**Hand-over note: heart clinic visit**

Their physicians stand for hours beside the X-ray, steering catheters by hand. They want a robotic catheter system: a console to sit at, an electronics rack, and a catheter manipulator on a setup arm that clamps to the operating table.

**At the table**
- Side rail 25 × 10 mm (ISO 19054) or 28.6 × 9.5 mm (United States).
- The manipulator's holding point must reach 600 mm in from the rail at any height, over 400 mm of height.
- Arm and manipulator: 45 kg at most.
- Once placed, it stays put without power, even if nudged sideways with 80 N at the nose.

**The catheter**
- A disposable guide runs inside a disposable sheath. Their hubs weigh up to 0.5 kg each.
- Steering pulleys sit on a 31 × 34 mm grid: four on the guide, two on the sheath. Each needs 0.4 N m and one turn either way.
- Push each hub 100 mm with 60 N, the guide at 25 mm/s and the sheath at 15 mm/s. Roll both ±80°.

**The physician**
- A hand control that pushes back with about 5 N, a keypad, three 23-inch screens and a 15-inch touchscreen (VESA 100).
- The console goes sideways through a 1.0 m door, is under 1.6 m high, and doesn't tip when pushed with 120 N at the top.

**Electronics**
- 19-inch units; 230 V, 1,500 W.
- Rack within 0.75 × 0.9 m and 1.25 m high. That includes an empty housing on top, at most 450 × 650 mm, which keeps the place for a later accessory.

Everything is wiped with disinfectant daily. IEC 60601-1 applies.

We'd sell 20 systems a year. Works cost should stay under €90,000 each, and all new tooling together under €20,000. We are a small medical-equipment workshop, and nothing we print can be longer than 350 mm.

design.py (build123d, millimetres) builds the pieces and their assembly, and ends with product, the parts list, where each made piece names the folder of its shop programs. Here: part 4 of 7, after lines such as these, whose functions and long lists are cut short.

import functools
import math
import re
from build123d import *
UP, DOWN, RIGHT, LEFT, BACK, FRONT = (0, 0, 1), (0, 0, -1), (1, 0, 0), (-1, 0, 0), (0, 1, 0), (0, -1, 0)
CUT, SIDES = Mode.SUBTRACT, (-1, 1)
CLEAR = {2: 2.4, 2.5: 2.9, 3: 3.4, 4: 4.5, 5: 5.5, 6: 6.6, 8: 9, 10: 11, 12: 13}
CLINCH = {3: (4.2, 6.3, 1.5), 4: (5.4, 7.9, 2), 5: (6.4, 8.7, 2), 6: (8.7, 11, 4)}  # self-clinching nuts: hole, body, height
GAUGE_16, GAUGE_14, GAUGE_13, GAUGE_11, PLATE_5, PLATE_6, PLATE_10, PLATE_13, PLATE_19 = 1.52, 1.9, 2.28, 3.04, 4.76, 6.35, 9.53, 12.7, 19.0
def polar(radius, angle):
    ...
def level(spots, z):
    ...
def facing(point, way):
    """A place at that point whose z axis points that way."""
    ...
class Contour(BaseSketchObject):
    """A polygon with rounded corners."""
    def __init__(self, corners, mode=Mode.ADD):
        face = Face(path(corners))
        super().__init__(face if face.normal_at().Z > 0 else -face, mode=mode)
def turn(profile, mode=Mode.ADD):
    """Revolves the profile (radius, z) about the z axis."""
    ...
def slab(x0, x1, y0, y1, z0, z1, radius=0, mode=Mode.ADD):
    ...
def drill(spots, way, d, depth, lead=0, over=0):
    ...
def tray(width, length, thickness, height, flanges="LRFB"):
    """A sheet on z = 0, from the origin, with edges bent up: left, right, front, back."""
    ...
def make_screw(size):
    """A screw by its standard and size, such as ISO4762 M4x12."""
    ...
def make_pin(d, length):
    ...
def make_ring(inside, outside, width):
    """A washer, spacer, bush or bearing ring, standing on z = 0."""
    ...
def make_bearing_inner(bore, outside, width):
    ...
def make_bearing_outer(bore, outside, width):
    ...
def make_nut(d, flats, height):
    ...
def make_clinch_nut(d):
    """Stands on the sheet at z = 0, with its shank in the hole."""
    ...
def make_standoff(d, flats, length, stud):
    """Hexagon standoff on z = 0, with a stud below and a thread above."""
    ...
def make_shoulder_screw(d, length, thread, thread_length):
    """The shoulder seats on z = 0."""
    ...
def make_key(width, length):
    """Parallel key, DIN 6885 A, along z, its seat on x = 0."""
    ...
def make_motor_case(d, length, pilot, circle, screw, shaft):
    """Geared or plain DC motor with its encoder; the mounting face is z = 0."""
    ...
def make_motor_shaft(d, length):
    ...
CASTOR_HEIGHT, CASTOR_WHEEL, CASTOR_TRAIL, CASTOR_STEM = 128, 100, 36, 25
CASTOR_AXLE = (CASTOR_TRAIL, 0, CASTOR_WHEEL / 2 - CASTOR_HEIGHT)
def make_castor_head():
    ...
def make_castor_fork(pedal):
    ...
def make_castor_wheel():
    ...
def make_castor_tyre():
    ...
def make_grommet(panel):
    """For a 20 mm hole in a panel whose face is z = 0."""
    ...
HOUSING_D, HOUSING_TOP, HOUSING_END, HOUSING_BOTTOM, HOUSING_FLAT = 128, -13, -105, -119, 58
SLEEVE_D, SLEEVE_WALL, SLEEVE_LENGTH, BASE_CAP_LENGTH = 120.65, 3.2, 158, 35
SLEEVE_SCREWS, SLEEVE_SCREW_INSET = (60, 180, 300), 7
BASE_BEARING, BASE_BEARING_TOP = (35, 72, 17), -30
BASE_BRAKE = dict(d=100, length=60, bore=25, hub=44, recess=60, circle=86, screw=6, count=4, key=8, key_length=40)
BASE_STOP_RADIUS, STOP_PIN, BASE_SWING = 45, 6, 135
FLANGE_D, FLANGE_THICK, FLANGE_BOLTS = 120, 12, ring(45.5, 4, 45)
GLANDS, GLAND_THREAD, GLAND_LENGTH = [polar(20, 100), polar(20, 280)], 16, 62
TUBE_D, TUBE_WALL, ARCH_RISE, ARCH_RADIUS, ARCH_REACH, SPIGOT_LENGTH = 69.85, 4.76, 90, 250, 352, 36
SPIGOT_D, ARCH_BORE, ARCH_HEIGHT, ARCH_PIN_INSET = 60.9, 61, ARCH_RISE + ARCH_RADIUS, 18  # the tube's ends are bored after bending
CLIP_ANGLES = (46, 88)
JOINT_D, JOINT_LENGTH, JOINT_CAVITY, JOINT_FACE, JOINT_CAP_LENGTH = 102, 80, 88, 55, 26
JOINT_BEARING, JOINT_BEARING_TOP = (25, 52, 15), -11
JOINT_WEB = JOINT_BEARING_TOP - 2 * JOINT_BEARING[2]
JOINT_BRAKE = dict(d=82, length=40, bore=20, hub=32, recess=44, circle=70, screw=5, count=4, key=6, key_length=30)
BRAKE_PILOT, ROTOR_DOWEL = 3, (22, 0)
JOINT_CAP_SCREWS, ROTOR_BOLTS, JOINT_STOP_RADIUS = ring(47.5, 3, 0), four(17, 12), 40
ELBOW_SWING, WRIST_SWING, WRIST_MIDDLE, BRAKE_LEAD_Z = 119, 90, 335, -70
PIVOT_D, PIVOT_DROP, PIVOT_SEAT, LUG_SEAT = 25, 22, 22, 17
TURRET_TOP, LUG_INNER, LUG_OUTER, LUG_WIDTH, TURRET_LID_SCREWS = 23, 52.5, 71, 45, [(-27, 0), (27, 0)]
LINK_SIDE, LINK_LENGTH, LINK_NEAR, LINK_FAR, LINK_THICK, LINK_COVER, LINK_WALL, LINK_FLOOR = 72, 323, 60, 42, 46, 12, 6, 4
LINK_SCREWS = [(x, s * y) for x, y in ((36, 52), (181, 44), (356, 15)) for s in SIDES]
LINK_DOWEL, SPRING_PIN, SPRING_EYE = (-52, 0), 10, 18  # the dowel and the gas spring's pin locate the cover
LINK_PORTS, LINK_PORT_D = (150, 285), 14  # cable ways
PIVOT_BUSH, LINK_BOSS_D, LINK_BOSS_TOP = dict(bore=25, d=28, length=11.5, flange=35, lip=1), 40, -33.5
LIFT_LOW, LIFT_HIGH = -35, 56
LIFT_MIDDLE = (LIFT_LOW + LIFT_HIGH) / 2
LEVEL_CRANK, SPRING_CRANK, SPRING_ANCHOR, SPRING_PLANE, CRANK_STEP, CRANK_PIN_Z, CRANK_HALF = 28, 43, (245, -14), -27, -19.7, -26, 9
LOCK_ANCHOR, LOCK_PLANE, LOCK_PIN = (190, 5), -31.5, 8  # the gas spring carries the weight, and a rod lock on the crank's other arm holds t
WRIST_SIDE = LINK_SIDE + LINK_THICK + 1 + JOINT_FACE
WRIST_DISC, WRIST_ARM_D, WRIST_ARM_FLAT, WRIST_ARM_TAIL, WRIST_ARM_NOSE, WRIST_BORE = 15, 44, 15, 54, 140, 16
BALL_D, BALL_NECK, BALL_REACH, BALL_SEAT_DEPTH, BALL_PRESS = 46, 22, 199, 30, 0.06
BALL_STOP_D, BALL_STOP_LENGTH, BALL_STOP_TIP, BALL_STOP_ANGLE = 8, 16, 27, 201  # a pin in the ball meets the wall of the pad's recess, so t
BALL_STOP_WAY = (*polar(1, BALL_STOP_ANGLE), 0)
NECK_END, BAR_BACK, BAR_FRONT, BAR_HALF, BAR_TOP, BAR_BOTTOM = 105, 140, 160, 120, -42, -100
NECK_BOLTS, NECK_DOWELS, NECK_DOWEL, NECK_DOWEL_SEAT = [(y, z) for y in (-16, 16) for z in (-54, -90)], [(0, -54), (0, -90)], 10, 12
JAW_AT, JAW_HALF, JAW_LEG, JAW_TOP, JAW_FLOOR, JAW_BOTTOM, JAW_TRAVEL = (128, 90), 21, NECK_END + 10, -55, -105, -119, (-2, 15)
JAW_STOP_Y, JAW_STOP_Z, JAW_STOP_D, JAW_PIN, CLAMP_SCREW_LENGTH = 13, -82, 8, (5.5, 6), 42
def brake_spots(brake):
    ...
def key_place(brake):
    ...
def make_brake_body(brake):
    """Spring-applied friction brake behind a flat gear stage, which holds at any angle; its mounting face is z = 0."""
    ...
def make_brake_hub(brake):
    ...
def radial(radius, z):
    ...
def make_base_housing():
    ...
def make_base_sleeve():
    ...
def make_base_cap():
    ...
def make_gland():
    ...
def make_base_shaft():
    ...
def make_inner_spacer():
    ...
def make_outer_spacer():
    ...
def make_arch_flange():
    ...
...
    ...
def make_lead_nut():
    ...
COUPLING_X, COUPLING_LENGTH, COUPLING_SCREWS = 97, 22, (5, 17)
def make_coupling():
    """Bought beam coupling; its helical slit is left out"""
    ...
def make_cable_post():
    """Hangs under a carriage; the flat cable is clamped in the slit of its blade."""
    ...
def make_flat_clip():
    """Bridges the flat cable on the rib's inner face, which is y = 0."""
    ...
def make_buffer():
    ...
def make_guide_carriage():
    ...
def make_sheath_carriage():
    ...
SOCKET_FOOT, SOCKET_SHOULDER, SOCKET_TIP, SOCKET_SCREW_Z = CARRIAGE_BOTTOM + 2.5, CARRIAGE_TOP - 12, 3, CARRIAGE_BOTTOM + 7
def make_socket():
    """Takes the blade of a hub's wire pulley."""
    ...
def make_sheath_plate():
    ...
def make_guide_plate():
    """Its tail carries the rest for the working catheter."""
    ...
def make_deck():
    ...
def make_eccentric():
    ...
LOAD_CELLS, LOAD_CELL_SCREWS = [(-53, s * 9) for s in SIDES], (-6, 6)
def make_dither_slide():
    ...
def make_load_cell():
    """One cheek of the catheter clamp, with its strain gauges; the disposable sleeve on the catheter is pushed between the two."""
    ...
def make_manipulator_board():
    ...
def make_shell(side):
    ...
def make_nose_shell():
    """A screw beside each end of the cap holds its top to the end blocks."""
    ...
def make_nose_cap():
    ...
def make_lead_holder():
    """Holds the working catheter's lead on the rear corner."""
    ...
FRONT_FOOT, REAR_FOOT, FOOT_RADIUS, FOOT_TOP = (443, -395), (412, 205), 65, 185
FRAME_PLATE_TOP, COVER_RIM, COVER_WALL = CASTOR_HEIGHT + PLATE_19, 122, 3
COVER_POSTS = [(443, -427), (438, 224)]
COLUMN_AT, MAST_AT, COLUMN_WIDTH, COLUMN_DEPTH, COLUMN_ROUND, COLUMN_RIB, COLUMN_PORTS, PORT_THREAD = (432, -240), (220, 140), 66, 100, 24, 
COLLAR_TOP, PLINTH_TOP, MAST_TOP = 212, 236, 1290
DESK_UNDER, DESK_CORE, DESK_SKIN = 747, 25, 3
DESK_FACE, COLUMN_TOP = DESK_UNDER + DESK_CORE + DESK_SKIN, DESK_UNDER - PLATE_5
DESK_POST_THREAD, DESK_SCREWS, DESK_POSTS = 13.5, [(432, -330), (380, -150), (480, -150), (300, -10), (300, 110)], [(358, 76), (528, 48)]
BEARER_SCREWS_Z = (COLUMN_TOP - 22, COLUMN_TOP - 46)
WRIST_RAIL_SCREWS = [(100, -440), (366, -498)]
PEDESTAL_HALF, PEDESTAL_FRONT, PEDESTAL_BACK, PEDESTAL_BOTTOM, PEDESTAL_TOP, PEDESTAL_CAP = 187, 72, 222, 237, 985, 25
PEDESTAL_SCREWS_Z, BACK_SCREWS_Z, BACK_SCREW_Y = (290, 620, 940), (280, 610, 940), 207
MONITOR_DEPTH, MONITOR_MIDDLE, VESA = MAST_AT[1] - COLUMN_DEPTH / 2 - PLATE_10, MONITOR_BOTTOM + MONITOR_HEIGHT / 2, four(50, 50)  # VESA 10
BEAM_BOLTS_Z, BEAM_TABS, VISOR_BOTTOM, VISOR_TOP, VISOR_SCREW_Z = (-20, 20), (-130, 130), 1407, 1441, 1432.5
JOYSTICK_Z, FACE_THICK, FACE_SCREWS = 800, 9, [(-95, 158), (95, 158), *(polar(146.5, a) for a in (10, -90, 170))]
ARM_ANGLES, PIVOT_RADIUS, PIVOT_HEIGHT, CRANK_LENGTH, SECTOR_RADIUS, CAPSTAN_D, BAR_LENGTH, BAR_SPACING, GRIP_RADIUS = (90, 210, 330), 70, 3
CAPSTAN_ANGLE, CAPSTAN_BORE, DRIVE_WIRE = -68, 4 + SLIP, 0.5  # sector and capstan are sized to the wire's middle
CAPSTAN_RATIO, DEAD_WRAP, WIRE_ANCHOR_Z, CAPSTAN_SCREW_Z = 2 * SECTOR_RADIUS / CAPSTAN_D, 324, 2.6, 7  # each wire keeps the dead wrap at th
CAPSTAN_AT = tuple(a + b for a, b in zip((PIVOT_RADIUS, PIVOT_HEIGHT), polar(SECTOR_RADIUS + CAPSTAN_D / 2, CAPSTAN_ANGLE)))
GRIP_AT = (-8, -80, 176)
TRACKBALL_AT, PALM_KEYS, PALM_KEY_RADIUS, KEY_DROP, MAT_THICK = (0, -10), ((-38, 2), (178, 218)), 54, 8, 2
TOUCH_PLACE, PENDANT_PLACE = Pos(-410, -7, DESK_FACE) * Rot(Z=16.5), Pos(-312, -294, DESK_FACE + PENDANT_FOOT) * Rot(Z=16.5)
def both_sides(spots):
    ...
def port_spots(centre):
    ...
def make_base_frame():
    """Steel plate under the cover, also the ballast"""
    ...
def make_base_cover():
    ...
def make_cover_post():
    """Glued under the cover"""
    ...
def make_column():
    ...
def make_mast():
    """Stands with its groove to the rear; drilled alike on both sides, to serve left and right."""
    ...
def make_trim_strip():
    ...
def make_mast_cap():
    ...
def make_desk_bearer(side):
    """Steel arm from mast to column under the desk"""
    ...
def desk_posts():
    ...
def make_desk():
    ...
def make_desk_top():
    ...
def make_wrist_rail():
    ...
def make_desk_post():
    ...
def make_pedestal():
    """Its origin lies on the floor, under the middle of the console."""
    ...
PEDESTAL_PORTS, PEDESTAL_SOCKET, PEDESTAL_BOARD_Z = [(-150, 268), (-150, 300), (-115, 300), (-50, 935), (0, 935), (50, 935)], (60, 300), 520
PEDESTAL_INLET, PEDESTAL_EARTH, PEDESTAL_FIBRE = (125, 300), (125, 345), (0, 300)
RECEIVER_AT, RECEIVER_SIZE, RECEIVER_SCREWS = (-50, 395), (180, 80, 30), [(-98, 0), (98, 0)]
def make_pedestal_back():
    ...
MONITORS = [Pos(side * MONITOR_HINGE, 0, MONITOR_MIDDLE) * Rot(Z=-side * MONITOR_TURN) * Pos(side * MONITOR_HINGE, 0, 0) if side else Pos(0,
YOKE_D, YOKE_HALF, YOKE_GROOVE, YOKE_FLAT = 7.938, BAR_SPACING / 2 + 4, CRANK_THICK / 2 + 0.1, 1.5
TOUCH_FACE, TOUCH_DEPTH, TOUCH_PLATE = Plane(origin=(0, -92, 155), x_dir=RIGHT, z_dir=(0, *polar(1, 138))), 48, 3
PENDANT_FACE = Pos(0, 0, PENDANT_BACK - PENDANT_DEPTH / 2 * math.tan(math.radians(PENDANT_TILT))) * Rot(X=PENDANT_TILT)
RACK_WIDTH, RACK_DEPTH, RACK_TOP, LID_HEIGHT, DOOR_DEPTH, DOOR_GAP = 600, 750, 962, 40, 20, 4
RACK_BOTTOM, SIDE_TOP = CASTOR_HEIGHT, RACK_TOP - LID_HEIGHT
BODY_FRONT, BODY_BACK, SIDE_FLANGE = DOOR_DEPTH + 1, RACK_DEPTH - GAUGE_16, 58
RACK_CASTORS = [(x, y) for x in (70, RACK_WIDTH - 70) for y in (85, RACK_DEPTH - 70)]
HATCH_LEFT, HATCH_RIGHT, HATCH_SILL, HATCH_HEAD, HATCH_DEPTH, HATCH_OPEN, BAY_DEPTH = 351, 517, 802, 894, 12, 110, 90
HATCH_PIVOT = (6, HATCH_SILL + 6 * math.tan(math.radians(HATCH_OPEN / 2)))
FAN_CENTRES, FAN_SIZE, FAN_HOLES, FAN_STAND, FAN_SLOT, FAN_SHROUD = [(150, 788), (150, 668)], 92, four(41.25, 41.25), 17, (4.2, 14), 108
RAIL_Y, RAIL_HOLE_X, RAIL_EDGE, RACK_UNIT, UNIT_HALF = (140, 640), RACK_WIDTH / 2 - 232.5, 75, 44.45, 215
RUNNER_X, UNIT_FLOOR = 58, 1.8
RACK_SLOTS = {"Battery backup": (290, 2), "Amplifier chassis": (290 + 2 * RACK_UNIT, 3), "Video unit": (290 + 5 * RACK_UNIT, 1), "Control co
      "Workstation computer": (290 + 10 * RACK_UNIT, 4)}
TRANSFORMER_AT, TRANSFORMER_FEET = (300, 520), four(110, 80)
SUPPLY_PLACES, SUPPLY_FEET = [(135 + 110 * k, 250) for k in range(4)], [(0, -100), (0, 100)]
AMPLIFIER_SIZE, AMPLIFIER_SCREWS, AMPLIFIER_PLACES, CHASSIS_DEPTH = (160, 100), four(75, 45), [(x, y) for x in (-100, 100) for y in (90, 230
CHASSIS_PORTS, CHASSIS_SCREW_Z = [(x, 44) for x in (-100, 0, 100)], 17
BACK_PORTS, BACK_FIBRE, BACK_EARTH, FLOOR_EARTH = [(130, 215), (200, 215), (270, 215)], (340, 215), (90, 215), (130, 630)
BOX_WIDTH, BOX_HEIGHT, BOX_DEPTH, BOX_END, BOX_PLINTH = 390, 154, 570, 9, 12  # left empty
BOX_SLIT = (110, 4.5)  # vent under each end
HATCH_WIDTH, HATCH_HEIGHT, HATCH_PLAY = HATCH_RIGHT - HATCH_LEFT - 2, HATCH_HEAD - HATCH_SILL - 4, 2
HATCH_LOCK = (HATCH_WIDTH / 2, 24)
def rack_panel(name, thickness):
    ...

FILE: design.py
def make_rack_unit(name, depth):
    """A bought 19 inch unit; its ears bear on y = 0, its slot begins at z = 0."""
    height = RACK_SLOTS[name][1] * RACK_UNIT
    with BuildPart() as unit:
        rack_panel(name, 3)
        slab(-UNIT_HALF, UNIT_HALF, -22, depth, UNIT_FLOOR, height - 0.9)
        if height > 150:
            for z in (height - 56, height - 104):
                slab(55, 203, -22, -20, z, z + 43, mode=CUT)
                slab(62, 196, -21, -20, z + 16, z + 34)
    return unit.part


def make_chassis_panel():
    with BuildPart() as panel:
        rack_panel("Amplifier chassis", GAUGE_11)
        drill([(x, 0, z) for x, z in CHASSIS_PORTS], BACK, 20, GAUGE_11)
        drill([(s * 150, 0, CHASSIS_SCREW_Z) for s in SIDES], BACK, CLEAR[4], GAUGE_11)
    return panel.part


def make_chassis_tray():
    with BuildPart() as chassis:
        tray(2 * UNIT_HALF, CHASSIS_DEPTH, GAUGE_14, 22)
        drill([(UNIT_HALF + s * 150, 0, CHASSIS_SCREW_Z - UNIT_FLOOR) for s in SIDES], FRONT, CLINCH[4][0], GAUGE_14)
        drill([(UNIT_HALF + a + x, b + y, GAUGE_14) for a, b in AMPLIFIER_PLACES for x, y in AMPLIFIER_SCREWS], UP, CLINCH[3][0], GAUGE_14)
    return chassis.part


def make_amplifier_board():
    with BuildPart() as board:
        with BuildSketch():
            RectangleRounded(*AMPLIFIER_SIZE, 3)
            with Locations(*AMPLIFIER_SCREWS):
                Circle(1.6, mode=CUT)
        extrude(amount=BOARD_THICK)
    return board.part


def make_transformer():
    with BuildPart() as transformer:
        slab(-125, 125, -95, 95, 0, 3, 8)
        turn([(0, 3), (92, 3), (92, 125, 25), (0, 125)])
        drill(level(TRANSFORMER_FEET, 3), UP, CLEAR[6], 3)
    return transformer.part


def make_floor_unit(height):
    """An enclosed supply or relay box with a foot at each end."""
    with BuildPart() as unit:
        slab(-50, 50, -108, 108, 0, 2, 3)
        slab(-50, 50, -88, 88, 2, height, 2)
        drill(level(SUPPLY_FEET, 2), UP, CLEAR[4], 2)
    return unit.part


def box_outline(inset):
    w, h = BOX_WIDTH / 2 - inset, BOX_HEIGHT / 2 - inset
    with BuildSketch() as outline:
        SlotOverall(2 * w, 2 * h)
    return outline.sketch


def make_box_wrap():
    """Half of the white box's skin: its top and one rounded side."""
    t, r, flat = GAUGE_13, BOX_HEIGHT / 2, (BOX_WIDTH - BOX_HEIGHT) / 2
    with BuildPart() as wrap:
        with BuildSketch(Plane.XZ):
            with Locations((flat, 0)):
                Circle(r)
                Circle(r - t, mode=CUT)
            Contour([(flat, -r), (flat, r), (-flat, r), (-flat, -r)], mode=CUT)
            Contour([(0.3 - flat, r - t), (flat, r - t), (flat, r), (0.3 - flat, r)])
        extrude(amount=3 - BOX_DEPTH / 2, both=True)
    return wrap.part


def make_box_end():
    with BuildPart() as end:
        extrude(box_outline(0), 3)
        extrude(box_outline(GAUGE_13 + 0.1), BOX_END)
        slab(-BOX_SLIT[0] / 2, BOX_SLIT[0] / 2, -BOX_HEIGHT / 2 - 10, BOX_SLIT[1] - BOX_HEIGHT / 2, 0, BOX_END, 5, CUT)
    return end.part


def make_box_plinth():
    with BuildPart() as plinth:
        slab(-110, 110, 14, BOX_DEPTH - 14, 0, BOX_PLINTH, 12)
        slab(-90, 90, 34, BOX_DEPTH - 34, 0, BOX_PLINTH, 12, CUT)
    return plinth.part


# ================================================================ where the units stand
CONSOLE = Pos(-685, 385, 0) * Rot(Z=48.8)
SWIVEL, SWING, LIFT, WRIST_TURN, BALL_LEAN = 104, 8.5, LIFT_HIGH, 5.5, (3, 2.5 - ROLL_AIM, 0)
BASE = Pos(287, -304, 213.4) * Rot(Z=2.6) * Rot(Y=9.9 - 90) * Rot(Z=-114.7)
CLAMP = BASE * Rot(Z=-SWIVEL)
JAWS = [CLAMP * Pos(0, side * JAW_AT[1], 0) for side in SIDES]
CLAMP_SCREWS = [jaw * Pos(JAW_AT[0], 0, JAW_BOTTOM) for jaw in JAWS]
ELBOW = BASE * Pos(ARCH_REACH, 0, ARCH_HEIGHT + JOINT_LENGTH / 2)
TURRET = ELBOW * Rot(Z=SWING)
LINK = TURRET * Pos(0, 0, -PIVOT_DROP) * Rot(Y=LIFT) * Plane(origin=(0, -LINK_SIDE, 0), x_dir=LEFT, z_dir=BACK).location
NEAR_STUB, FAR_STUB = (LINK * Pos(x, 0, 0) * Rot(Z=LIFT_MIDDLE - LIFT) for x in (0, LINK_LENGTH))
WRIST = TURRET * Rot(Y=LIFT) * Pos(-LINK_LENGTH, -WRIST_SIDE, 0) * Rot(Y=-LIFT) * Rot(Z=-90)
HAND = WRIST * Rot(Z=90 + WRIST_TURN)
WRIST_ARM = HAND * Plane(origin=(0, 0, 1 + WRIST_DISC + WRIST_ARM_FLAT), x_dir=UP, z_dir=LEFT).location
BALL = WRIST_ARM * Pos(0, 0, BALL_REACH)
MOUNT = BALL * Plane(origin=(0, 0, 0), x_dir=BACK, z_dir=DOWN).location * Rot(*BALL_LEAN) * Pos(-Vector(BALL_AT))
BODY = MOUNT * AIM.inverse()
SPRING_WAY = Vector(polar(SPRING_CRANK, LIFT_MIDDLE - LIFT - 90)) - Vector(SPRING_ANCHOR)
GAS_SPRING = LINK * Plane(origin=(*SPRING_ANCHOR, SPRING_PLANE), x_dir=Vector(UP).cross(SPRING_WAY), z_dir=SPRING_WAY).location
LOCK_WAY = Vector(polar(SPRING_CRANK, LIFT_MIDDLE - LIFT + 90)) - Vector(LOCK_ANCHOR)
LIFT_LOCK = LINK * Plane(origin=(*LOCK_ANCHOR, LOCK_PLANE), x_dir=Vector(UP).cross(LOCK_WAY), z_dir=LOCK_WAY).location
LINK_TAPER = math.asin((LINK_NEAR - LINK_FAR) / LINK_LENGTH)
LINK_BUSHES = [LINK * facing((x, (x * math.sin(LINK_TAPER) - LINK_NEAR) / math.cos(LINK_TAPER) + 5.5, SPRING_PLANE), FRONT) for x in LINK_PORTS]
LEVEL_ROD = LINK * Pos(*polar(LEVEL_CRANK, 90 + LIFT_MIDDLE - LIFT), CRANK_STEP + 0.1)
CABLE_CLIPS = [BASE * Pos(ARCH_RADIUS, 0, ARCH_RISE) * Rot(Y=a) * Pos(-ARCH_RADIUS - TUBE_D / 2, 0, 0) * Rot(Z=180) for a in CLIP_ANGLES]
BRAKES = [CLAMP * Pos(0, 0, HOUSING_BOTTOM), ELBOW * Pos(0, 0, JOINT_WEB), WRIST * Pos(0, 0, JOINT_WEB)]
HUBS = [BASE * Pos(0, 0, HOUSING_BOTTOM), TURRET * Pos(0, 0, JOINT_WEB), HAND * Pos(0, 0, JOINT_WEB)]
SLEEVE_END = HOUSING_END - SLEEVE_LENGTH
FLIP = Rot(X=180)
PLUGS = [facing((166, -493, 4.3), (-0.1, 0.6, 0.79)), facing((770, -235, 9.5), (0.3, 1, 0))]

ROLL_AXIS = MOUNT * Plane(origin=(0, 0, ROLL_Z), x_dir=BACK, z_dir=RIGHT).location
ROLL_MOTOR = MOUNT * Plane(origin=(FRAME_START, 0, PINION_Z), x_dir=UP, z_dir=LEFT).location
ROLL_PINION = ROLL_MOTOR * Rot(Z=180 / PINION_TEETH)
LEAD_AXES = [BODY * Plane(origin=(0, side * LEAD_Y, LEAD_Z), x_dir=UP, z_dir=RIGHT).location for side in (1, -1)]
GUIDE, SHEATH = CARRIAGES = [BODY * Pos(x, 0, 0) for x in (GUIDE_X, SHEATH_X)]
LEAD_NUTS = [axis * Pos(0, 0, x + LUG_X[0]) for axis, x in zip(LEAD_AXES, (GUIDE_X, SHEATH_X))]
WIRE_AXES = [GUIDE * Pos(spot) for spot in GUIDE_SOCKETS] + [SHEATH * Pos(spot) for spot in SHEATH_SOCKETS]
DITHER = GUIDE * Pos(DITHER_X, SOCKET_Y, 0)
CELL_PLACES = [GUIDE * Pos(x, y, 5) * Rot(Z=180 * (y < 0)) for x, y in LOAD_CELLS]
BALL_LOCK = MOUNT * Plane(origin=BALL_AT, x_dir=(-1, 0, -1), z_dir=BACK).location
BALL_PAD, BALL_PLUNGER = (MOUNT * Plane(origin=BALL_AT, x_dir=UP, z_dir=way).location for way in (FRONT, BACK))
LOCK_CAP = BALL_PLUNGER * Pos(0, 0, -PLUNGER_CHEEK[1])
CABLE_POSTS = [GUIDE, SHEATH * Pos(SHEATH_POST_X, 0, 0) * Rot(Z=180)]
CLIP_PLACES = [BODY * Pos(x, side * FRAME_INNER, 0) * Rot(Z=90 + 90 * side) for x, side in zip(FLAT_CLIPS, SIDES)]
SENSORS = [ROLL_AXIS * Pos(*ROLL_SENSOR_AT, GEAR_X + GEAR_WIDTH + SENSOR_GAP) * FLIP, *(BODY * Pos(x, y, CARRIAGE_BOTTOM - SENSOR_GAP) for x, y in HOME_SENSORS)]
SENSOR_NUTS = [ROLL_AXIS * Pos(*ROLL_SENSOR_AT, FRAME_START), *(BODY * Pos(x, y, FRAME_SHELF) * FLIP for x, y in HOME_SENSORS)]
MANIPULATOR_BOARD = BODY * Pos(BOARD_X, 0, FRAME_BOTTOM - BOARD_GAP - BOARD_THICK)

FRONT_CASTOR_ANGLES, REAR_CASTOR_ANGLES, RACK_CASTOR_ANGLES = (132, 225), (270, 60), (25, 20, -20, 270)
CASTORS = [CONSOLE * Pos(*spot, CASTOR_HEIGHT) * Rot(Z=a) for spot, a in zip(both_sides([FRONT_FOOT, REAR_FOOT]), FRONT_CASTOR_ANGLES + REAR_CASTOR_ANGLES)]
CASTORS += [Pos(*spot, CASTOR_HEIGHT) * Rot(Z=a) for spot, a in zip(RACK_CASTORS, RACK_CASTOR_ANGLES)]
BRAKED_CASTORS, FREE_CASTORS = [CASTORS[k] for k in (2, 3, 4, 6)], [CASTORS[k] for k in (0, 1, 5, 7)]
TOUCH = CONSOLE * TOUCH_PLACE * TOUCH_FACE.location
PENDANT, PENDANT_KEYBOARD = CONSOLE * PENDANT_PLACE, CONSOLE * PENDANT_PLACE * PENDANT_FACE * Pos(0, 0, -KEY_DROP - BOARD_THICK)
VISORS = [CONSOLE * monitor * Pos(0, 0, VISOR_BOTTOM - MONITOR_MIDDLE) for monitor in MONITORS]
JOYSTICK = CONSOLE * Plane(origin=(0, PEDESTAL_FRONT + GAUGE_14, JOYSTICK_Z), x_dir=RIGHT, z_dir=FRONT).location
JOYSTICK_FRONT = JOYSTICK * Pos(0, 0, GAUGE_14 + FACE_THICK)
PEDESTAL_BOARD = CONSOLE * Plane(origin=(0, PEDESTAL_BACK - GAUGE_14, PEDESTAL_BOARD_Z), x_dir=RIGHT, z_dir=FRONT).location
RECEIVER = CONSOLE * Plane(origin=(RECEIVER_AT[0], PEDESTAL_BACK - GAUGE_14, RECEIVER_AT[1]), x_dir=RIGHT, z_dir=FRONT).location


def joystick_arm(angle):
    """How far that arm has swung out to hold the grip, and the places of its two yokes and two bars."""
    wrist = Vector(GRIP_AT).rotate(Axis.Z, -angle) + Vector(GRIP_RADIUS, 0, 0)
    out, up = wrist.X - PIVOT_RADIUS, wrist.Z - PIVOT_HEIGHT
    flat, reach = math.sqrt(BAR_LENGTH**2 - wrist.Y**2), math.hypot(out, up)
    swing = math.degrees(math.atan2(out, up) + math.acos((CRANK_LENGTH**2 + reach**2 - flat**2) / (2 * CRANK_LENGTH * reach)))
    elbow = Vector(PIVOT_RADIUS, PIVOT_HEIGHT) + Vector(polar(CRANK_LENGTH, 90 - swing))
    lean = math.degrees(math.atan2(wrist.Z - elbow.Y, wrist.X - elbow.X)) - 90
    plane = JOYSTICK * Rot(Z=angle) * Rot(X=90)
    yokes = [plane * Pos(spot) * Rot(Z=lean) for spot in (elbow, (wrist.X, wrist.Z, -wrist.Y))]
    bars = [yokes[0] * Plane(origin=(YOKE_FLAT, 0, side * BAR_SPACING / 2), x_dir=(0, flat, -wrist.Y), z_dir=RIGHT).location for side in SIDES]
    return swing, plane, yokes, bars


CRANK_SWINGS, ARM_PLANES, YOKE_PAIRS, BAR_PAIRS = zip(*(joystick_arm(angle) for angle in ARM_ANGLES))
CRANKS = [plane * Pos(PIVOT_RADIUS, PIVOT_HEIGHT, 0) * Rot(Z=-swing) for plane, swing in zip(ARM_PLANES, CRANK_SWINGS)]
JOYSTICK_MOTORS = [plane * Pos(*CAPSTAN_AT, 0) for plane in ARM_PLANES]

CAPSTANS = [motor * Rot(Z=CAPSTAN_ANGLE + 180 - CAPSTAN_RATIO * swing - DEAD_WRAP) for motor, swing in zip(JOYSTICK_MOTORS, CRANK_SWINGS)]
YOKES, BARS = [yoke for pair in YOKE_PAIRS for yoke in pair], [bar for pair in BAR_PAIRS for bar in pair]
GRIP = JOYSTICK * Pos(GRIP_AT)

DOOR = Plane(origin=(0, 0, SIDE_TOP - DOOR_GAP), x_dir=RIGHT, z_dir=BACK).location
HATCH_AXIS = Pos(0, *HATCH_PIVOT)
HATCH = HATCH_AXIS * Rot(X=HATCH_OPEN) * HATCH_AXIS.inverse() * Plane(origin=(HATCH_LEFT + 1, 0, HATCH_HEAD - HATCH_PLAY), x_dir=RIGHT, z_dir=BACK).location
LOCK = HATCH * Pos(*HATCH_LOCK, 0) * FLIP
FANS = [Plane(origin=(x, GAUGE_14, z), x_dir=RIGHT, z_dir=BACK).location for x, z in FAN_CENTRES]
SLOTS = {name: Pos(RACK_WIDTH / 2, RAIL_Y[0], bottom) for name, (bottom, _) in RACK_SLOTS.items()}
AMPLIFIERS = [SLOTS["Amplifier chassis"] * Pos(x, y, UNIT_FLOOR + GAUGE_14) for x, y in AMPLIFIER_PLACES] + [PEDESTAL_BOARD]
RACK_FLOOR = RACK_BOTTOM + GAUGE_11
EARTH_POINTS = [(facing((BACK_EARTH[0], BODY_BACK, BACK_EARTH[1]), FRONT), GAUGE_16), (Pos(*FLOOR_EARTH, RACK_FLOOR), GAUGE_11),
                (CONSOLE * facing((PEDESTAL_EARTH[0], PEDESTAL_BACK - GAUGE_14, PEDESTAL_EARTH[1]), FRONT), GAUGE_14)]
FIBRE_LINK = [(Plane(origin=(BACK_FIBRE[0], RACK_DEPTH, BACK_FIBRE[1]), x_dir=RIGHT, z_dir=BACK).location, GAUGE_16),
              (CONSOLE * Plane(origin=(PEDESTAL_FIBRE[0], PEDESTAL_BACK, PEDESTAL_FIBRE[1]), x_dir=RIGHT, z_dir=BACK).location, GAUGE_14)]


def upright(x, y, z):
    """A place whose z axis points to the front and whose y axis points up."""
    return Plane(origin=(x, y, z), x_dir=RIGHT, z_dir=FRONT).location


if __name__ == "__main__":
    assembly = Compound(children=[
        # Table clamp and base joint
        CLAMP * make_base_housing(),  # Base housing-1
        CLAMP * Pos(0, 0, HOUSING_END) * make_base_sleeve(),  # Base sleeve-1
        CLAMP * Pos(0, 0, SLEEVE_END) * make_base_cap(),  # Base cap-1
        *[CLAMP * facing(*spot) * make_screw("ISO10642 M3x10") for z in (HOUSING_END - SLEEVE_SCREW_INSET, SLEEVE_END + SLEEVE_SCREW_INSET) for spot in radial(SLEEVE_D / 2, z)],  # Sleeve screw
        *[CLAMP * Pos(x, y, SLEEVE_END - BASE_CAP_LENGTH) * FLIP * make_gland() for x, y in GLANDS],  # Cable gland
        *[CLAMP * Pos(0, 0, z) * make_bearing_outer(*BASE_BEARING) for z in (BASE_BEARING_TOP - BASE_BEARING[2], HOUSING_BOTTOM)],  # Base bearing outer
        *[BASE * Pos(0, 0, z) * make_bearing_inner(*BASE_BEARING) for z in (BASE_BEARING_TOP - BASE_BEARING[2], HOUSING_BOTTOM)],  # Base bearing inner
        CLAMP * Pos(0, 0, HOUSING_BOTTOM + BASE_BEARING[2]) * make_outer_spacer(),  # Outer spacer-1
        BASE * Pos(0, 0, HOUSING_BOTTOM + BASE_BEARING[2]) * make_inner_spacer(),  # Inner spacer-1
        BASE * make_base_shaft(),  # Base shaft-1
        BASE * Pos(BASE_STOP_RADIUS, 0, -28) * make_pin(STOP_PIN, 16),  # Base stop pin-1
        BRAKES[0] * make_brake_body(BASE_BRAKE),  # Base brake-1
        HUBS[0] * make_brake_hub(BASE_BRAKE),  # Base brake hub-1
        *[BRAKES[0] * Pos(x, y, -BASE_BRAKE["length"]) * FLIP * make_screw("ISO4762 M6x70") for x, y in brake_spots(BASE_BRAKE)],  # Base brake screw
        HUBS[0] * key_place(BASE_BRAKE) * make_key(BASE_BRAKE["key"], BASE_BRAKE["key_length"]),  # Base key-1
        HUBS[0] * Pos(0, 0, -BASE_BRAKE["length"] - 0.5) * FLIP * make_ring(10.5, 32, 5),  # Base washer-1
        HUBS[0] * Pos(0, 0, -BASE_BRAKE["length"] - 5.5) * FLIP * make_screw("ISO4762 M10x25"),  # Base shaft screw, thread lock-1
        CLAMP * make_clamp_neck(),  # Clamp neck-1
        CLAMP * make_clamp_bar(),  # Clamp bar-1
        *[CLAMP * facing((BAR_BACK - 11, y, z), RIGHT) * make_screw("ISO4762 M8x85") for y, z in NECK_BOLTS],  # Neck screw
        *[CLAMP * facing((x - NECK_DOWEL_SEAT, y, z), RIGHT) * make_pin(NECK_DOWEL, 2 * NECK_DOWEL_SEAT) for x in (HOUSING_FLAT, NECK_END) for y, z in NECK_DOWELS],  # Neck dowel
        *[jaw * make_clamp_jaw() for jaw in JAWS],  # Clamp jaw
        *[place * facing((JAW_PIN[0], -20, JAW_PIN[1]), BACK) * make_pin(3, 40) for place in CLAMP_SCREWS],  # Jaw pin
        *[place * make_clamp_screw() for place in CLAMP_SCREWS],  # Clamp screw
        *[CLAMP * facing((JAW_LEG + 0.1, side * (JAW_AT[1] - JAW_STOP_Y), JAW_STOP_Z), LEFT) * make_shoulder_screw(JAW_STOP_D, 12, 6, 9) for side in SIDES],  # Jaw stop
        # Arch
        BASE * make_arch_flange(),  # Arch flange-1
        *[BASE * Pos(x, y, -7) * make_screw("ISO4762 M8x16") for x, y in FLANGE_BOLTS],  # Flange screw
        BASE * make_arch(),  # Arch-1
        *[BASE * place * make_pin(6, 70) for place in (facing((-35, 0, ARCH_PIN_INSET), RIGHT), Pos(ARCH_REACH - JOINT_FACE - ARCH_PIN_INSET, 0, ARCH_HEIGHT - 35))],  # Arch pin
        *[place * make_cable_clip() for place in CABLE_CLIPS],  # Cable clip
        # Elbow and wrist joints, which share their insides
        ELBOW * make_elbow_housing(),  # Elbow housing-1
        WRIST * make_wrist_housing(),  # Wrist housing-1
        *[place * Pos(0, 0, k * JOINT_BEARING[2]) * make_bearing_outer(*JOINT_BEARING) for place in BRAKES[1:] for k in (1, 0)],  # Joint bearing outer
        *[place * Pos(0, 0, k * JOINT_BEARING[2]) * make_bearing_inner(*JOINT_BEARING) for place in HUBS[1:] for k in (1, 0)],  # Joint bearing inner
        *[place * make_joint_shaft() for place in (TURRET, HAND)],  # Joint shaft
        TURRET * Pos(*ROTOR_DOWEL, -7) * make_pin(6, 16),  # Turret dowel-1
        HAND * Pos(*ROTOR_DOWEL, -7) * make_pin(6, 28),  # Wrist dowel-1
        *[place * make_brake_body(JOINT_BRAKE) for place in BRAKES[1:]],  # Joint brake
        *[place * make_brake_hub(JOINT_BRAKE) for place in HUBS[1:]],  # Joint brake hub
        *[place * Pos(x, y, -JOINT_BRAKE["length"]) * FLIP * make_screw("ISO4762 M5x50") for place in BRAKES[1:] for x, y in brake_spots(JOINT_BRAKE)],  # Joint brake screw
        *[place * key_place(JOINT_BRAKE) * make_key(JOINT_BRAKE["key"], JOINT_BRAKE["key_length"]) for place in HUBS[1:]],  # Joint key
        *[place * Pos(0, 0, -JOINT_BRAKE["length"] - 0.5) * FLIP * make_ring(8.4, 26, 4) for place in HUBS[1:]],  # Joint washer
        *[place * Pos(0, 0, -JOINT_BRAKE["length"] - 4.5) * FLIP * make_screw("ISO4762 M8x20") for place in HUBS[1:]],  # Joint shaft screw, thread lock
        *[place * Pos(0, 0, -JOINT_LENGTH) * make_joint_cap() for place in (ELBOW, WRIST)],  # Joint cap
        *[place * Pos(x, y, -JOINT_LENGTH - 5) * FLIP * make_screw("ISO4762 M3x10") for place in (ELBOW, WRIST) for x, y in JOINT_CAP_SCREWS],  # Joint cap screw
        *[place * make_pin(STOP_PIN, 12) for place in (TURRET * Pos(0, -JOINT_STOP_RADIUS, -3), HAND * Pos(-JOINT_STOP_RADIUS, 0, -3))],  # Joint stop pin
        *[place * facing((0, -JOINT_CAVITY / 2, BRAKE_LEAD_Z), FRONT) * make_ring(4, 7, 7) for place in (ELBOW, WRIST)],  # Brake lead bush
        TURRET * make_turret(),  # Turret-1
        *[TURRET * Pos(x, y, TURRET_TOP - 9) * make_screw("ISO4762 M5x20") for x, y in ROTOR_BOLTS],  # Turret screw
        TURRET * Pos(0, 0, TURRET_TOP) * make_turret_lid(),  # Turret lid-1
        *[TURRET * Pos(x, y, TURRET_TOP + GAUGE_16) * make_screw("ISO7380 M3x6") for x, y in TURRET_LID_SCREWS],  # Turret lid screw
        # Link, with its levelling rod and counterbalance
        LINK * make_link(),  # Link-1
        LINK * make_link_cover(),  # Link cover-1
        *[place * make_ring(9, LINK_PORT_D, 7) for place in LINK_BUSHES],  # Link grommet
        *[LINK * Pos(x, y, -7) * make_screw("ISO4762 M4x12") for x, y in LINK_SCREWS],  # Link screw
        *[LINK * Pos(x, 0, 0) * place * make_pivot_bush() for place in (Pos(0, 0, LINK_BOSS_TOP), Pos(0, 0, -LINK_COVER) * FLIP) for x in (0, LINK_LENGTH)],  # Pivot bush
        NEAR_STUB * make_stub(ELBOW_STUB, ELBOW_STUB_PIN),  # Elbow stub-1
        FAR_STUB * make_stub(WRIST_STUB, WRIST_STUB_PIN),  # Wrist stub-1
        *[stub * Rot(Z=-LIFT_MIDDLE) * facing((-LUG_WIDTH / 2, 0, z), RIGHT) * make_pin(6, LUG_WIDTH) for stub, z in ((NEAR_STUB, ELBOW_STUB_PIN), (FAR_STUB, WRIST_STUB_PIN))],  # Stub pin
        NEAR_STUB * make_elbow_crank(),  # Elbow crank-1
        FAR_STUB * make_wrist_crank(),  # Wrist crank-1
        *[stub * facing((-18, 0, CRANK_PIN_Z), RIGHT) * make_pin(6, 36) for stub in (NEAR_STUB, FAR_STUB)],  # Crank pin
        *[stub * Pos(0, LEVEL_CRANK, LOCK_PLANE + 3.2) * make_pin(6, 16) for stub in (NEAR_STUB, FAR_STUB)],  # Levelling pin
        LEVEL_ROD * make_levelling_rod(),  # Levelling rod-1
        *[LEVEL_ROD * Pos(x, 0, PLATE_6 + 0.05) * make_ring(6.2, 12, 1) for x in (0, LINK_LENGTH)],  # Levelling washer
        GAS_SPRING * make_gas_spring_tube(),  # Gas spring tube-1
        GAS_SPRING * make_gas_spring_rod(),  # Gas spring rod-1
        LINK * Pos(*SPRING_ANCHOR, SPRING_PLANE - 14) * make_pin(SPRING_PIN, 35),  # Anchor pin-1
        LINK * Pos(*SPRING_ANCHOR, -LINK_COVER - 9) * make_ring(10.3, 16, 9),  # Anchor spacer-1
        LINK * Pos(*LINK_DOWEL, -LINK_COVER - 7) * make_pin(5, 12),  # Cover dowel-1
        LIFT_LOCK * make_lift_lock_tube(),  # Lift lock tube-1
        LIFT_LOCK * make_lift_lock_rod(),  # Lift lock rod-1
        LINK * Pos(*LOCK_ANCHOR, LOCK_PLANE - 12.7) * make_pin(LOCK_PIN, 36),  # Lock pin-1
        LINK * Pos(*LOCK_ANCHOR, -LINK_COVER - 15) * make_ring(8.3, 12, 15),  # Lock spacer-1
        *[NEAR_STUB * Pos(0, side * SPRING_CRANK, z + 3.2) * FLIP * make_shoulder_screw(SPRING_PIN, 6.5, 8, 8) for side, z in zip(SIDES, (SPRING_PLANE, LOCK_PLANE))],  # Eye screw
        # Wrist arm and ball joint
        HAND * make_wrist_disc(),  # Wrist disc-1
        WRIST_ARM * make_wrist_arm(),  # Wrist arm-1
        *[WRIST_ARM * facing((WRIST_ARM_D / 2 - 10, y, z), RIGHT) * make_screw("ISO4762 M5x50") for z, y in ROTOR_BOLTS],  # Wrist arm screw
        BALL * make_ball_stud(),  # Ball stud-1
        BALL * facing(Vector(BALL_STOP_WAY) * (BALL_STOP_TIP - BALL_STOP_LENGTH), BALL_STOP_WAY) * make_pin(BALL_STOP_D, BALL_STOP_LENGTH),  # Ball stop pin-1
        WRIST_ARM * Pos(0, 0, WRIST_ARM_NOSE + 14) * make_o_ring(BALL_NECK, 5),  # Neck buffer-1
        MOUNT * make_mount(),  # Mount-1
        BALL_PAD * make_ball_pad(),  # Ball pad-1
        *[BALL_PAD * Pos(0, side * PAD_PIN_SPREAD, 6 - FORK_HALF_GAP - FORK_CHEEK) * FLIP * make_screw("ISO4762 M4x16") for side in SIDES],  # Pad screw
        BALL_PLUNGER * make_ball_plunger(),  # Ball plunger-1
        *[LOCK_CAP * place * make_disc_spring() for place in (Location(), Pos(0, 0, 2 * DISC_SPRING["fitted"]) * FLIP)],  # Disc spring
        LOCK_CAP * make_lock_cap(),  # Lock cap-1
        *[LOCK_CAP * Pos(x, y, -PLATE_13) * FLIP * make_screw("ISO4762 M6x25") for x, y in CAP_SCREWS],  # Lock cap screw
        *[place * Pos(side * PAD_PIN_SPREAD, 0, -z) * make_pin(PAD_PIN, 20) for place, z in ((BALL_PAD, FORK_HALF_GAP + 14), (LOCK_CAP, 10)) for side in SIDES],  # Pad pin
        BALL_LOCK * Pos(0, 0, -PLUNGER_TIP) * make_lock_lever(),  # Lock lever-1
        MOUNT * Pos(0, HANDLE_AT[1], 0) * make_handle(),  # Handle-1
        MOUNT * facing((MOUNT_FRONT, HANDLE_AT[1], HANDLE_PIN_Z), LEFT) * make_pin(5, 2 * HANDLE_LUG),  # Handle pin-1
        MOUNT * facing((HANDLE_END - GRIP_LENGTH, HANDLE_AT[1], HANDLE_Z), RIGHT) * make_grip(),  # Release grip-1
        # Roll axis
        ROLL_AXIS * make_trunnion(),  # Trunnion-1
        *[ROLL_AXIS * Pos(x, y, MOUNT_BACK + 6) * FLIP * make_screw("ISO4762 M4x14") for x, y in TRUNNION_BOLTS],  # Trunnion screw
        *[ROLL_AXIS * Pos(0, 0, ROLL_BEARING_X + k * JOINT_BEARING[2]) * make_bearing_outer(*JOINT_BEARING) for k in (0, 1)],  # Roll bearing outer
        *[ROLL_AXIS * Pos(0, 0, ROLL_BEARING_X + k * JOINT_BEARING[2]) * make_bearing_inner(*JOINT_BEARING) for k in (0, 1)],  # Roll bearing inner
        ROLL_AXIS * make_roll_wheel(),  # Roll wheel-1
        ROLL_AXIS * Pos(0, -ROLL_PIN_RADIUS, GEAR_X + 1) * make_pin(STOP_PIN, 24),  # Roll stop pin-1
        ROLL_AXIS * Pos(0, 0, GEAR_X + GEAR_WIDTH) * make_nut(20, 28, 7),  # Roll lock nut-1
        MOUNT * make_roll_housing(),  # Roll housing-1
        ROLL_AXIS * Pos(0, 0, ROLL_FACE) * make_bearing_retainer(),  # Bearing retainer-1
        *[MOUNT * facing((ROLL_FACE + GAUGE_13, y, z), RIGHT) * make_screw("ISO7380 M3x8") for y, z in RETAINER_SCREWS],  # Retainer screw
        ROLL_AXIS * Pos(0, -ROLL_Z, ROLL_END) * make_roll_motor_plate(),  # Roll motor plate-1
        ROLL_MOTOR * make_motor_case(**MOTOR, shaft=6),  # Roll motor-1
        ROLL_PINION * make_motor_shaft(6, 25),  # Roll motor shaft-1
        *[ROLL_MOTOR * Pos(0, side * MOTOR["circle"] / 2, PLATE_5) * make_screw("ISO4762 M3x10") for side in SIDES],  # Roll motor screw
        ROLL_PINION * Pos(0, 0, FRAME_START - GEAR_X - GEAR_WIDTH - PINION_HUB) * make_roll_pinion(),  # Roll pinion-1
        ROLL_PINION * facing((6.5, 0, FRAME_START - GEAR_X - GEAR_WIDTH - PINION_HUB + 5), RIGHT) * make_screw("ISO4026 M4x4"),  # Pinion set screw, thread lock-1
        # Frame and insertion axes: the first of each pair moves the guide, the second the sheath
        BODY * make_frame(),  # Frame-1
        MOUNT * facing((ROLL_END - 8, *FRAME_DOWELS[0]), RIGHT) * make_pin(4, 20),  # Frame dowel-1
        MOUNT * Plane((ROLL_END - 8, *FRAME_DOWELS[1]), UP, RIGHT).location * make_diamond_pin(),  # Diamond pin-1
        *[place * make_home_sensor() for place in SENSORS],  # Home sensor
        *[place * make_nut(SENSOR_D, 7, 2.5) for place in SENSOR_NUTS],  # Sensor nut
        *[MOUNT * facing((26, side * y, z), LEFT) * make_screw("ISO4762 M5x60") for side in (1, -1) for y, z in FRAME_BOLTS],  # Frame screw
        *[BODY * Pos(GUIDE_RAIL_START, side * GUIDE_RAIL_Y, FRAME_TOP) * make_guide_rail() for side in (1, -1)],  # Guide rail
        *[place * Pos(0, side * GUIDE_RAIL_Y, FRAME_TOP) * make_guide_block() for side in (1, -1) for place in CARRIAGES],  # Rail block
        *[BODY * Pos(GUIDE_RAIL_START + x, side * GUIDE_RAIL_Y, FRAME_TOP + 3) * make_screw("ISO4762 M3x8") for side in (1, -1) for x in RAIL_SCREWS],  # Rail screw
        *[BODY * Pos(0, side * LEAD_Y, LEAD_Z) * make_drive_block() for side in (1, -1)],  # Drive block
        *[BODY * Pos(0, side * LEAD_Y, LEAD_Z) * make_end_block() for side in (1, -1)],  # End block
        *[BODY * Pos(x, side * LEAD_Y + y, FRAME_SHELF) * FLIP * make_screw("ISO4762 M3x14") for side in (1, -1) for x, y in DRIVE_BLOCK_SCREWS + END_BLOCK_SCREWS],  # Block screw
        *[axis * Pos(0, 0, x) * make_bearing_outer(*SMALL_BEARING) for axis in LEAD_AXES for x in (DRIVE_BLOCK_X[1] - SMALL_BEARING[2], END_BLOCK_X[0])],  # Screw bearing outer
        *[axis * Pos(0, 0, x) * make_bearing_inner(*SMALL_BEARING) for axis in LEAD_AXES for x in (DRIVE_BLOCK_X[1] - SMALL_BEARING[2], END_BLOCK_X[0])],  # Screw bearing inner
        *[axis * make_lead_screw() for axis in LEAD_AXES],  # Lead screw
        *[place * make_lead_nut() for place in LEAD_NUTS],  # Lead nut
        *[place * Pos(0, side * 8, -3.5) * FLIP * make_screw("ISO4762 M3x12") for place in LEAD_NUTS for side in SIDES],  # Nut screw
        *[axis * Pos(0, 0, DRIVE_BLOCK_X[0]) * make_motor_case(**MOTOR, shaft=4) for axis in LEAD_AXES],  # Insertion motor
        *[axis * Pos(0, 0, DRIVE_BLOCK_X[0]) * make_motor_shaft(4, 16) for axis in LEAD_AXES],  # Insertion motor shaft
        *[axis * Pos(0, side * MOTOR["circle"] / 2, DRIVE_BLOCK_X[0] + 5) * make_screw("ISO4762 M3x10") for axis in LEAD_AXES for side in SIDES],  # Insertion motor screw
        *[axis * Pos(0, 0, COUPLING_X) * make_coupling() for axis in LEAD_AXES],  # Coupling
        *[axis * facing((flat + 4, 0, COUPLING_X + z), RIGHT) * make_screw("ISO4026 M3x4") for axis in LEAD_AXES for flat, z in zip((1.5, 2.5), COUPLING_SCREWS)],  # Coupling screw, thread lock
        # Carriages and wire drives
        GUIDE * make_guide_carriage(),  # Guide carriage-1
        SHEATH * make_sheath_carriage(),  # Sheath carriage-1
        *[place * Pos(x, side * GUIDE_RAIL_Y + y, WING_TOP) * make_screw("ISO4762 M3x12") for place in CARRIAGES for side in SIDES for x, y in BLOCK_SCREWS],  # Carriage screw
        *[axis * Pos(0, 0, CARRIAGE_BOTTOM) * make_motor_case(**MOTOR, shaft=4) for axis in WIRE_AXES],  # Wire motor
        *[axis * Pos(0, 0, CARRIAGE_BOTTOM) * make_motor_shaft(4, 12) for axis in WIRE_AXES],  # Wire motor shaft
        *[axis * Pos(0, side * MOTOR["circle"] / 2, CARRIAGE_TOP - 1.5) * make_screw("ISO4762 M3x30") for axis in WIRE_AXES for side in SIDES],  # Wire motor screw
        *[axis * make_socket() for axis in WIRE_AXES],  # Socket
        *[axis * facing((5.5, 0, SOCKET_SCREW_Z), RIGHT) * make_screw("ISO4026 M3x4") for axis in WIRE_AXES],  # Socket set screw, thread lock
        *[axis * Pos(0, 0, SOCKET_SHOULDER + k * SMALL_BEARING[2]) * make_bearing_outer(*SMALL_BEARING) for axis in WIRE_AXES for k in (0, 1)],  # Socket bearing outer
        *[axis * Pos(0, 0, SOCKET_SHOULDER + k * SMALL_BEARING[2]) * make_bearing_inner(*SMALL_BEARING) for axis in WIRE_AXES for k in (0, 1)],  # Socket bearing inner
        GUIDE * make_guide_plate(),  # Guide plate-1
        SHEATH * make_sheath_plate(),  # Sheath plate-1
        *[place * Pos(x, y, PLATE_BOTTOM + PLATE_THICK) * make_screw("ISO10642 M3x8") for place in CARRIAGES for x, y in POSTS],  # Plate screw
        SHEATH * facing((-36, 0, BUFFER_Z), LEFT) * make_buffer(),  # Carriage buffer-1
        *[place * make_cable_post() for place in CABLE_POSTS],  # Cable post
        *[place * Pos(x, y, CARRIAGE_BOTTOM - 4) * FLIP * make_screw("ISO4762 M3x10") for place in CABLE_POSTS for x, y in POST_SCREWS],  # Post screw
        *[place * make_flat_clip() for place in CLIP_PLACES],  # Flat clip
        # Dither drive and force sensing
        DITHER * Pos(0, 0, TAIL_BOTTOM) * make_motor_case(**DITHER_MOTOR, shaft=3),  # Dither motor-1
        DITHER * Pos(0, 0, TAIL_BOTTOM) * make_motor_shaft(3, 13),  # Dither motor shaft-1
        *[DITHER * Pos(0, side * DITHER_MOTOR["circle"] / 2, TAIL_TOP) * make_screw("ISO4762 M2x6") for side in SIDES],  # Dither motor screw, thread lock
        DITHER * make_eccentric(),  # Eccentric-1
        DITHER * facing((4, 0, TAIL_TOP + 6.5), RIGHT) * make_screw("ISO4026 M2.5x3"),  # Eccentric set screw, thread lock-1
        GUIDE * make_dither_slide(),  # Dither slide-1
        *[GUIDE * facing((-29, side * SOCKET_Y, DITHER_PIN_Z), LEFT) * make_pin(3, 36) for side in SIDES],  # Slide pin
        *[place * make_load_cell() for place in CELL_PLACES],  # Load cell
        *[place * Pos(x, 0, 3) * make_screw("ISO4762 M2.5x8") for place in CELL_PLACES for x in LOAD_CELL_SCREWS],  # Load cell screw
        # Board and covers of the manipulator
        MANIPULATOR_BOARD * make_manipulator_board(),  # Manipulator board-1
        *[BODY * Pos(x, y, FRAME_BOTTOM) * FLIP * make_standoff(3, 5.5, BOARD_GAP, 6) for x, y in BOARD_SCREWS],  # Board standoff
        *[BODY * Pos(x, y, FRAME_BOTTOM - BOARD_GAP - BOARD_THICK) * FLIP * make_screw("ISO7380 M3x6") for x, y in BOARD_SCREWS],  # Board screw
        BODY * Pos(0, 0, DECK_TOP) * make_deck(),  # Deck-1
        *[BODY * Pos(x, y, DECK_TOP) * make_screw("ISO7380 M3x8") for x, y in both_halves(DECK_END_SCREWS)],  # Deck end screw
        BODY * make_shell(1),  # Left shell-1
        BODY * make_shell(-1),  # Right shell-1

        BODY * make_nose_shell(),  # Nose shell-1
        BODY * make_nose_cap(),  # Nose cap-1
        *[place * Pos(x, y, FRAME_BOTTOM - 4) * FLIP * make_screw("ISO4762 M4x12") for place, spots in ((MOUNT, REAR_SCREWS), (BODY, SHELL_SCREWS + NOSE_SCREWS)) for x, y in both_halves(spots)],  # Shell screw
        *[BODY * facing((END_BLOCK_X[1] + 4, side * LEAD_Y, NOSE_END_Z), RIGHT) * make_screw("ISO4762 M3x12") for side in SIDES],  # Nose screw
        *[BODY * Pos(x, y, -4.5) * make_screw("ISO4762 M3x10") for x, y in both_halves(DECK_SCREWS)],  # Deck screw
        *[BODY * Pos(x, y, -4.5) * make_screw("ISO4762 M3x8") for x, y in both_halves(DECK_HOLD_SCREWS)],  # Deck hold screw
        *[BODY * Pos(x, y, DECK_TOP - GAUGE_16) * FLIP * make_clinch_nut(3) for x, y in both_halves(DECK_HOLD_SCREWS)],  # Deck nut
        BODY * Pos(*HOLDER_AT, RIDGE_TOP) * make_lead_holder(),  # Lead holder-1
        BODY * Pos(*HOLDER_AT, RIDGE_TOP + 4) * make_screw("TAPPING 2.9x13"),  # Holder screw-1
        *[place * make_plug() for place in PLUGS],  # Arm plug
        # Castors of console and rack
        *[place * make_castor_head() for place in FREE_CASTORS],  # Castor head
        *[place * make_castor_fork(False) for place in FREE_CASTORS],  # Castor fork
        *[place * Pos(CASTOR_AXLE) * Rot(X=90) * make_castor_wheel() for place in FREE_CASTORS],  # Castor wheel
        *[place * Pos(CASTOR_AXLE) * Rot(X=90) * make_castor_tyre() for place in FREE_CASTORS],  # Castor tyre
        *[place * make_castor_head() for place in BRAKED_CASTORS],  # Brake castor head
        *[place * make_castor_fork(True) for place in BRAKED_CASTORS],  # Brake castor fork
        *[place * Pos(CASTOR_AXLE) * Rot(X=90) * make_castor_wheel() for place in BRAKED_CASTORS],  # Brake castor wheel
        *[place * Pos(CASTOR_AXLE) * Rot(X=90) * make_castor_tyre() for place in BRAKED_CASTORS],  # Brake castor tyre
        *[Pos(x, y, RACK_FLOOR) * make_nut(12, 18, 10.8) for x, y in RACK_CASTORS],  # Castor nut
        # Console: base, columns and desk
        CONSOLE * Pos(0, 0, CASTOR_HEIGHT) * make_base_frame(),  # Base frame-1
        CONSOLE * make_base_cover(),  # Base cover-1
        *[CONSOLE * Pos(x, y, FRAME_PLATE_TOP) * make_cover_post() for x, y in both_sides(COVER_POSTS)],  # Cover post
        *[CONSOLE * Pos(x, y, CASTOR_HEIGHT) * FLIP * make_screw("TAPPING 4.8x32") for x, y in both_sides(COVER_POSTS)],  # Cover screw
        *[CONSOLE * Pos(x, y, FRAME_PLATE_TOP) * make_column() for x, y in both_sides([COLUMN_AT])],  # Column
        *[CONSOLE * Pos(x, y, FRAME_PLATE_TOP) * Rot(Z=180) * make_mast() for x, y in both_sides([MAST_AT])],  # Mast
        *[CONSOLE * Pos(x, y, CASTOR_HEIGHT) * FLIP * make_screw("ISO4762 M8x40") for x, y in port_spots(COLUMN_AT) + port_spots(MAST_AT)],  # Foot screw
        *[CONSOLE * Pos(x, y + 3 - COLUMN_DEPTH / 2, COLLAR_TOP + 0.5) * make_trim_strip() for x, y in both_sides([COLUMN_AT])],  # Trim strip
        *[CONSOLE * Pos(x, y, MAST_TOP) * make_mast_cap() for x, y in both_sides([MAST_AT])],  # Mast cap
        *[CONSOLE * Pos(x, y, MAST_TOP + GAUGE_14) * make_screw("ISO7380 M8x16") for x, y in port_spots(MAST_AT)],  # Mast cap screw
        CONSOLE * Pos(0, 0, COLUMN_TOP) * make_desk_bearer(-1),  # Left desk bearer-1
        CONSOLE * Pos(0, 0, COLUMN_TOP) * make_desk_bearer(1),  # Right desk bearer-1
        *[CONSOLE * Pos(x, y, DESK_UNDER) * make_screw("ISO4762 M8x25") for x, y in port_spots(COLUMN_AT)],  # Column screw
        *[CONSOLE * facing((side * (MAST_AT[0] + COLUMN_WIDTH / 2 + PLATE_5), MAST_AT[1], z), (side, 0, 0)) * make_screw("ISO7380 M6x16") for side in SIDES for z in BEARER_SCREWS_Z],  # Bearer screw
        CONSOLE * Pos(0, 0, DESK_UNDER) * make_desk(),  # Desk-1
        CONSOLE * Pos(0, 0, DESK_UNDER + DESK_CORE) * make_desk_top(),  # Desk top-1
        *[CONSOLE * Pos(x, y, COLUMN_TOP) * FLIP * make_screw("TAPPING 4.8x22") for x, y in both_sides(DESK_SCREWS)],  # Desk screw
        CONSOLE * Pos(0, 0, DESK_FACE) * make_wrist_rail(),  # Wrist rail-1
        *[CONSOLE * Pos(x, y, DESK_UNDER) * FLIP * make_screw("TAPPING 4.8x42") for x, y in both_sides(WRIST_RAIL_SCREWS)],  # Wrist rail screw
        *[CONSOLE * Pos(x, y, DESK_FACE) * make_desk_post() for x, y in desk_posts()],  # Desk post
        *[CONSOLE * Pos(x, y, DESK_UNDER) * FLIP * make_screw("ISO7380 M5x40") for x, y in desk_posts()],  # Desk post screw
        # Console: pedestal and screens
        CONSOLE * make_pedestal(),  # Pedestal-1
        *[CONSOLE * facing((side * (PEDESTAL_HALF - GAUGE_14), MAST_AT[1], z), (-side, 0, 0)) * make_screw("ISO7380 M6x12") for side in SIDES for z in PEDESTAL_SCREWS_Z],  # Pedestal screw
        CONSOLE * make_pedestal_back(),  # Pedestal back-1
        *[CONSOLE * facing((side * PEDESTAL_HALF, BACK_SCREW_Y, z), (side, 0, 0)) * make_screw("ISO7380 M4x6") for side in SIDES for z in BACK_SCREWS_Z],  # Pedestal back screw
        *[CONSOLE * facing((x, PEDESTAL_BACK, z), BACK) * make_grommet(GAUGE_14) for x, z in PEDESTAL_PORTS],  # Pedestal grommet
        CONSOLE * facing((PEDESTAL_SOCKET[0], PEDESTAL_BACK, PEDESTAL_SOCKET[1]), BACK) * make_round_socket(),  # Pedestal socket-1
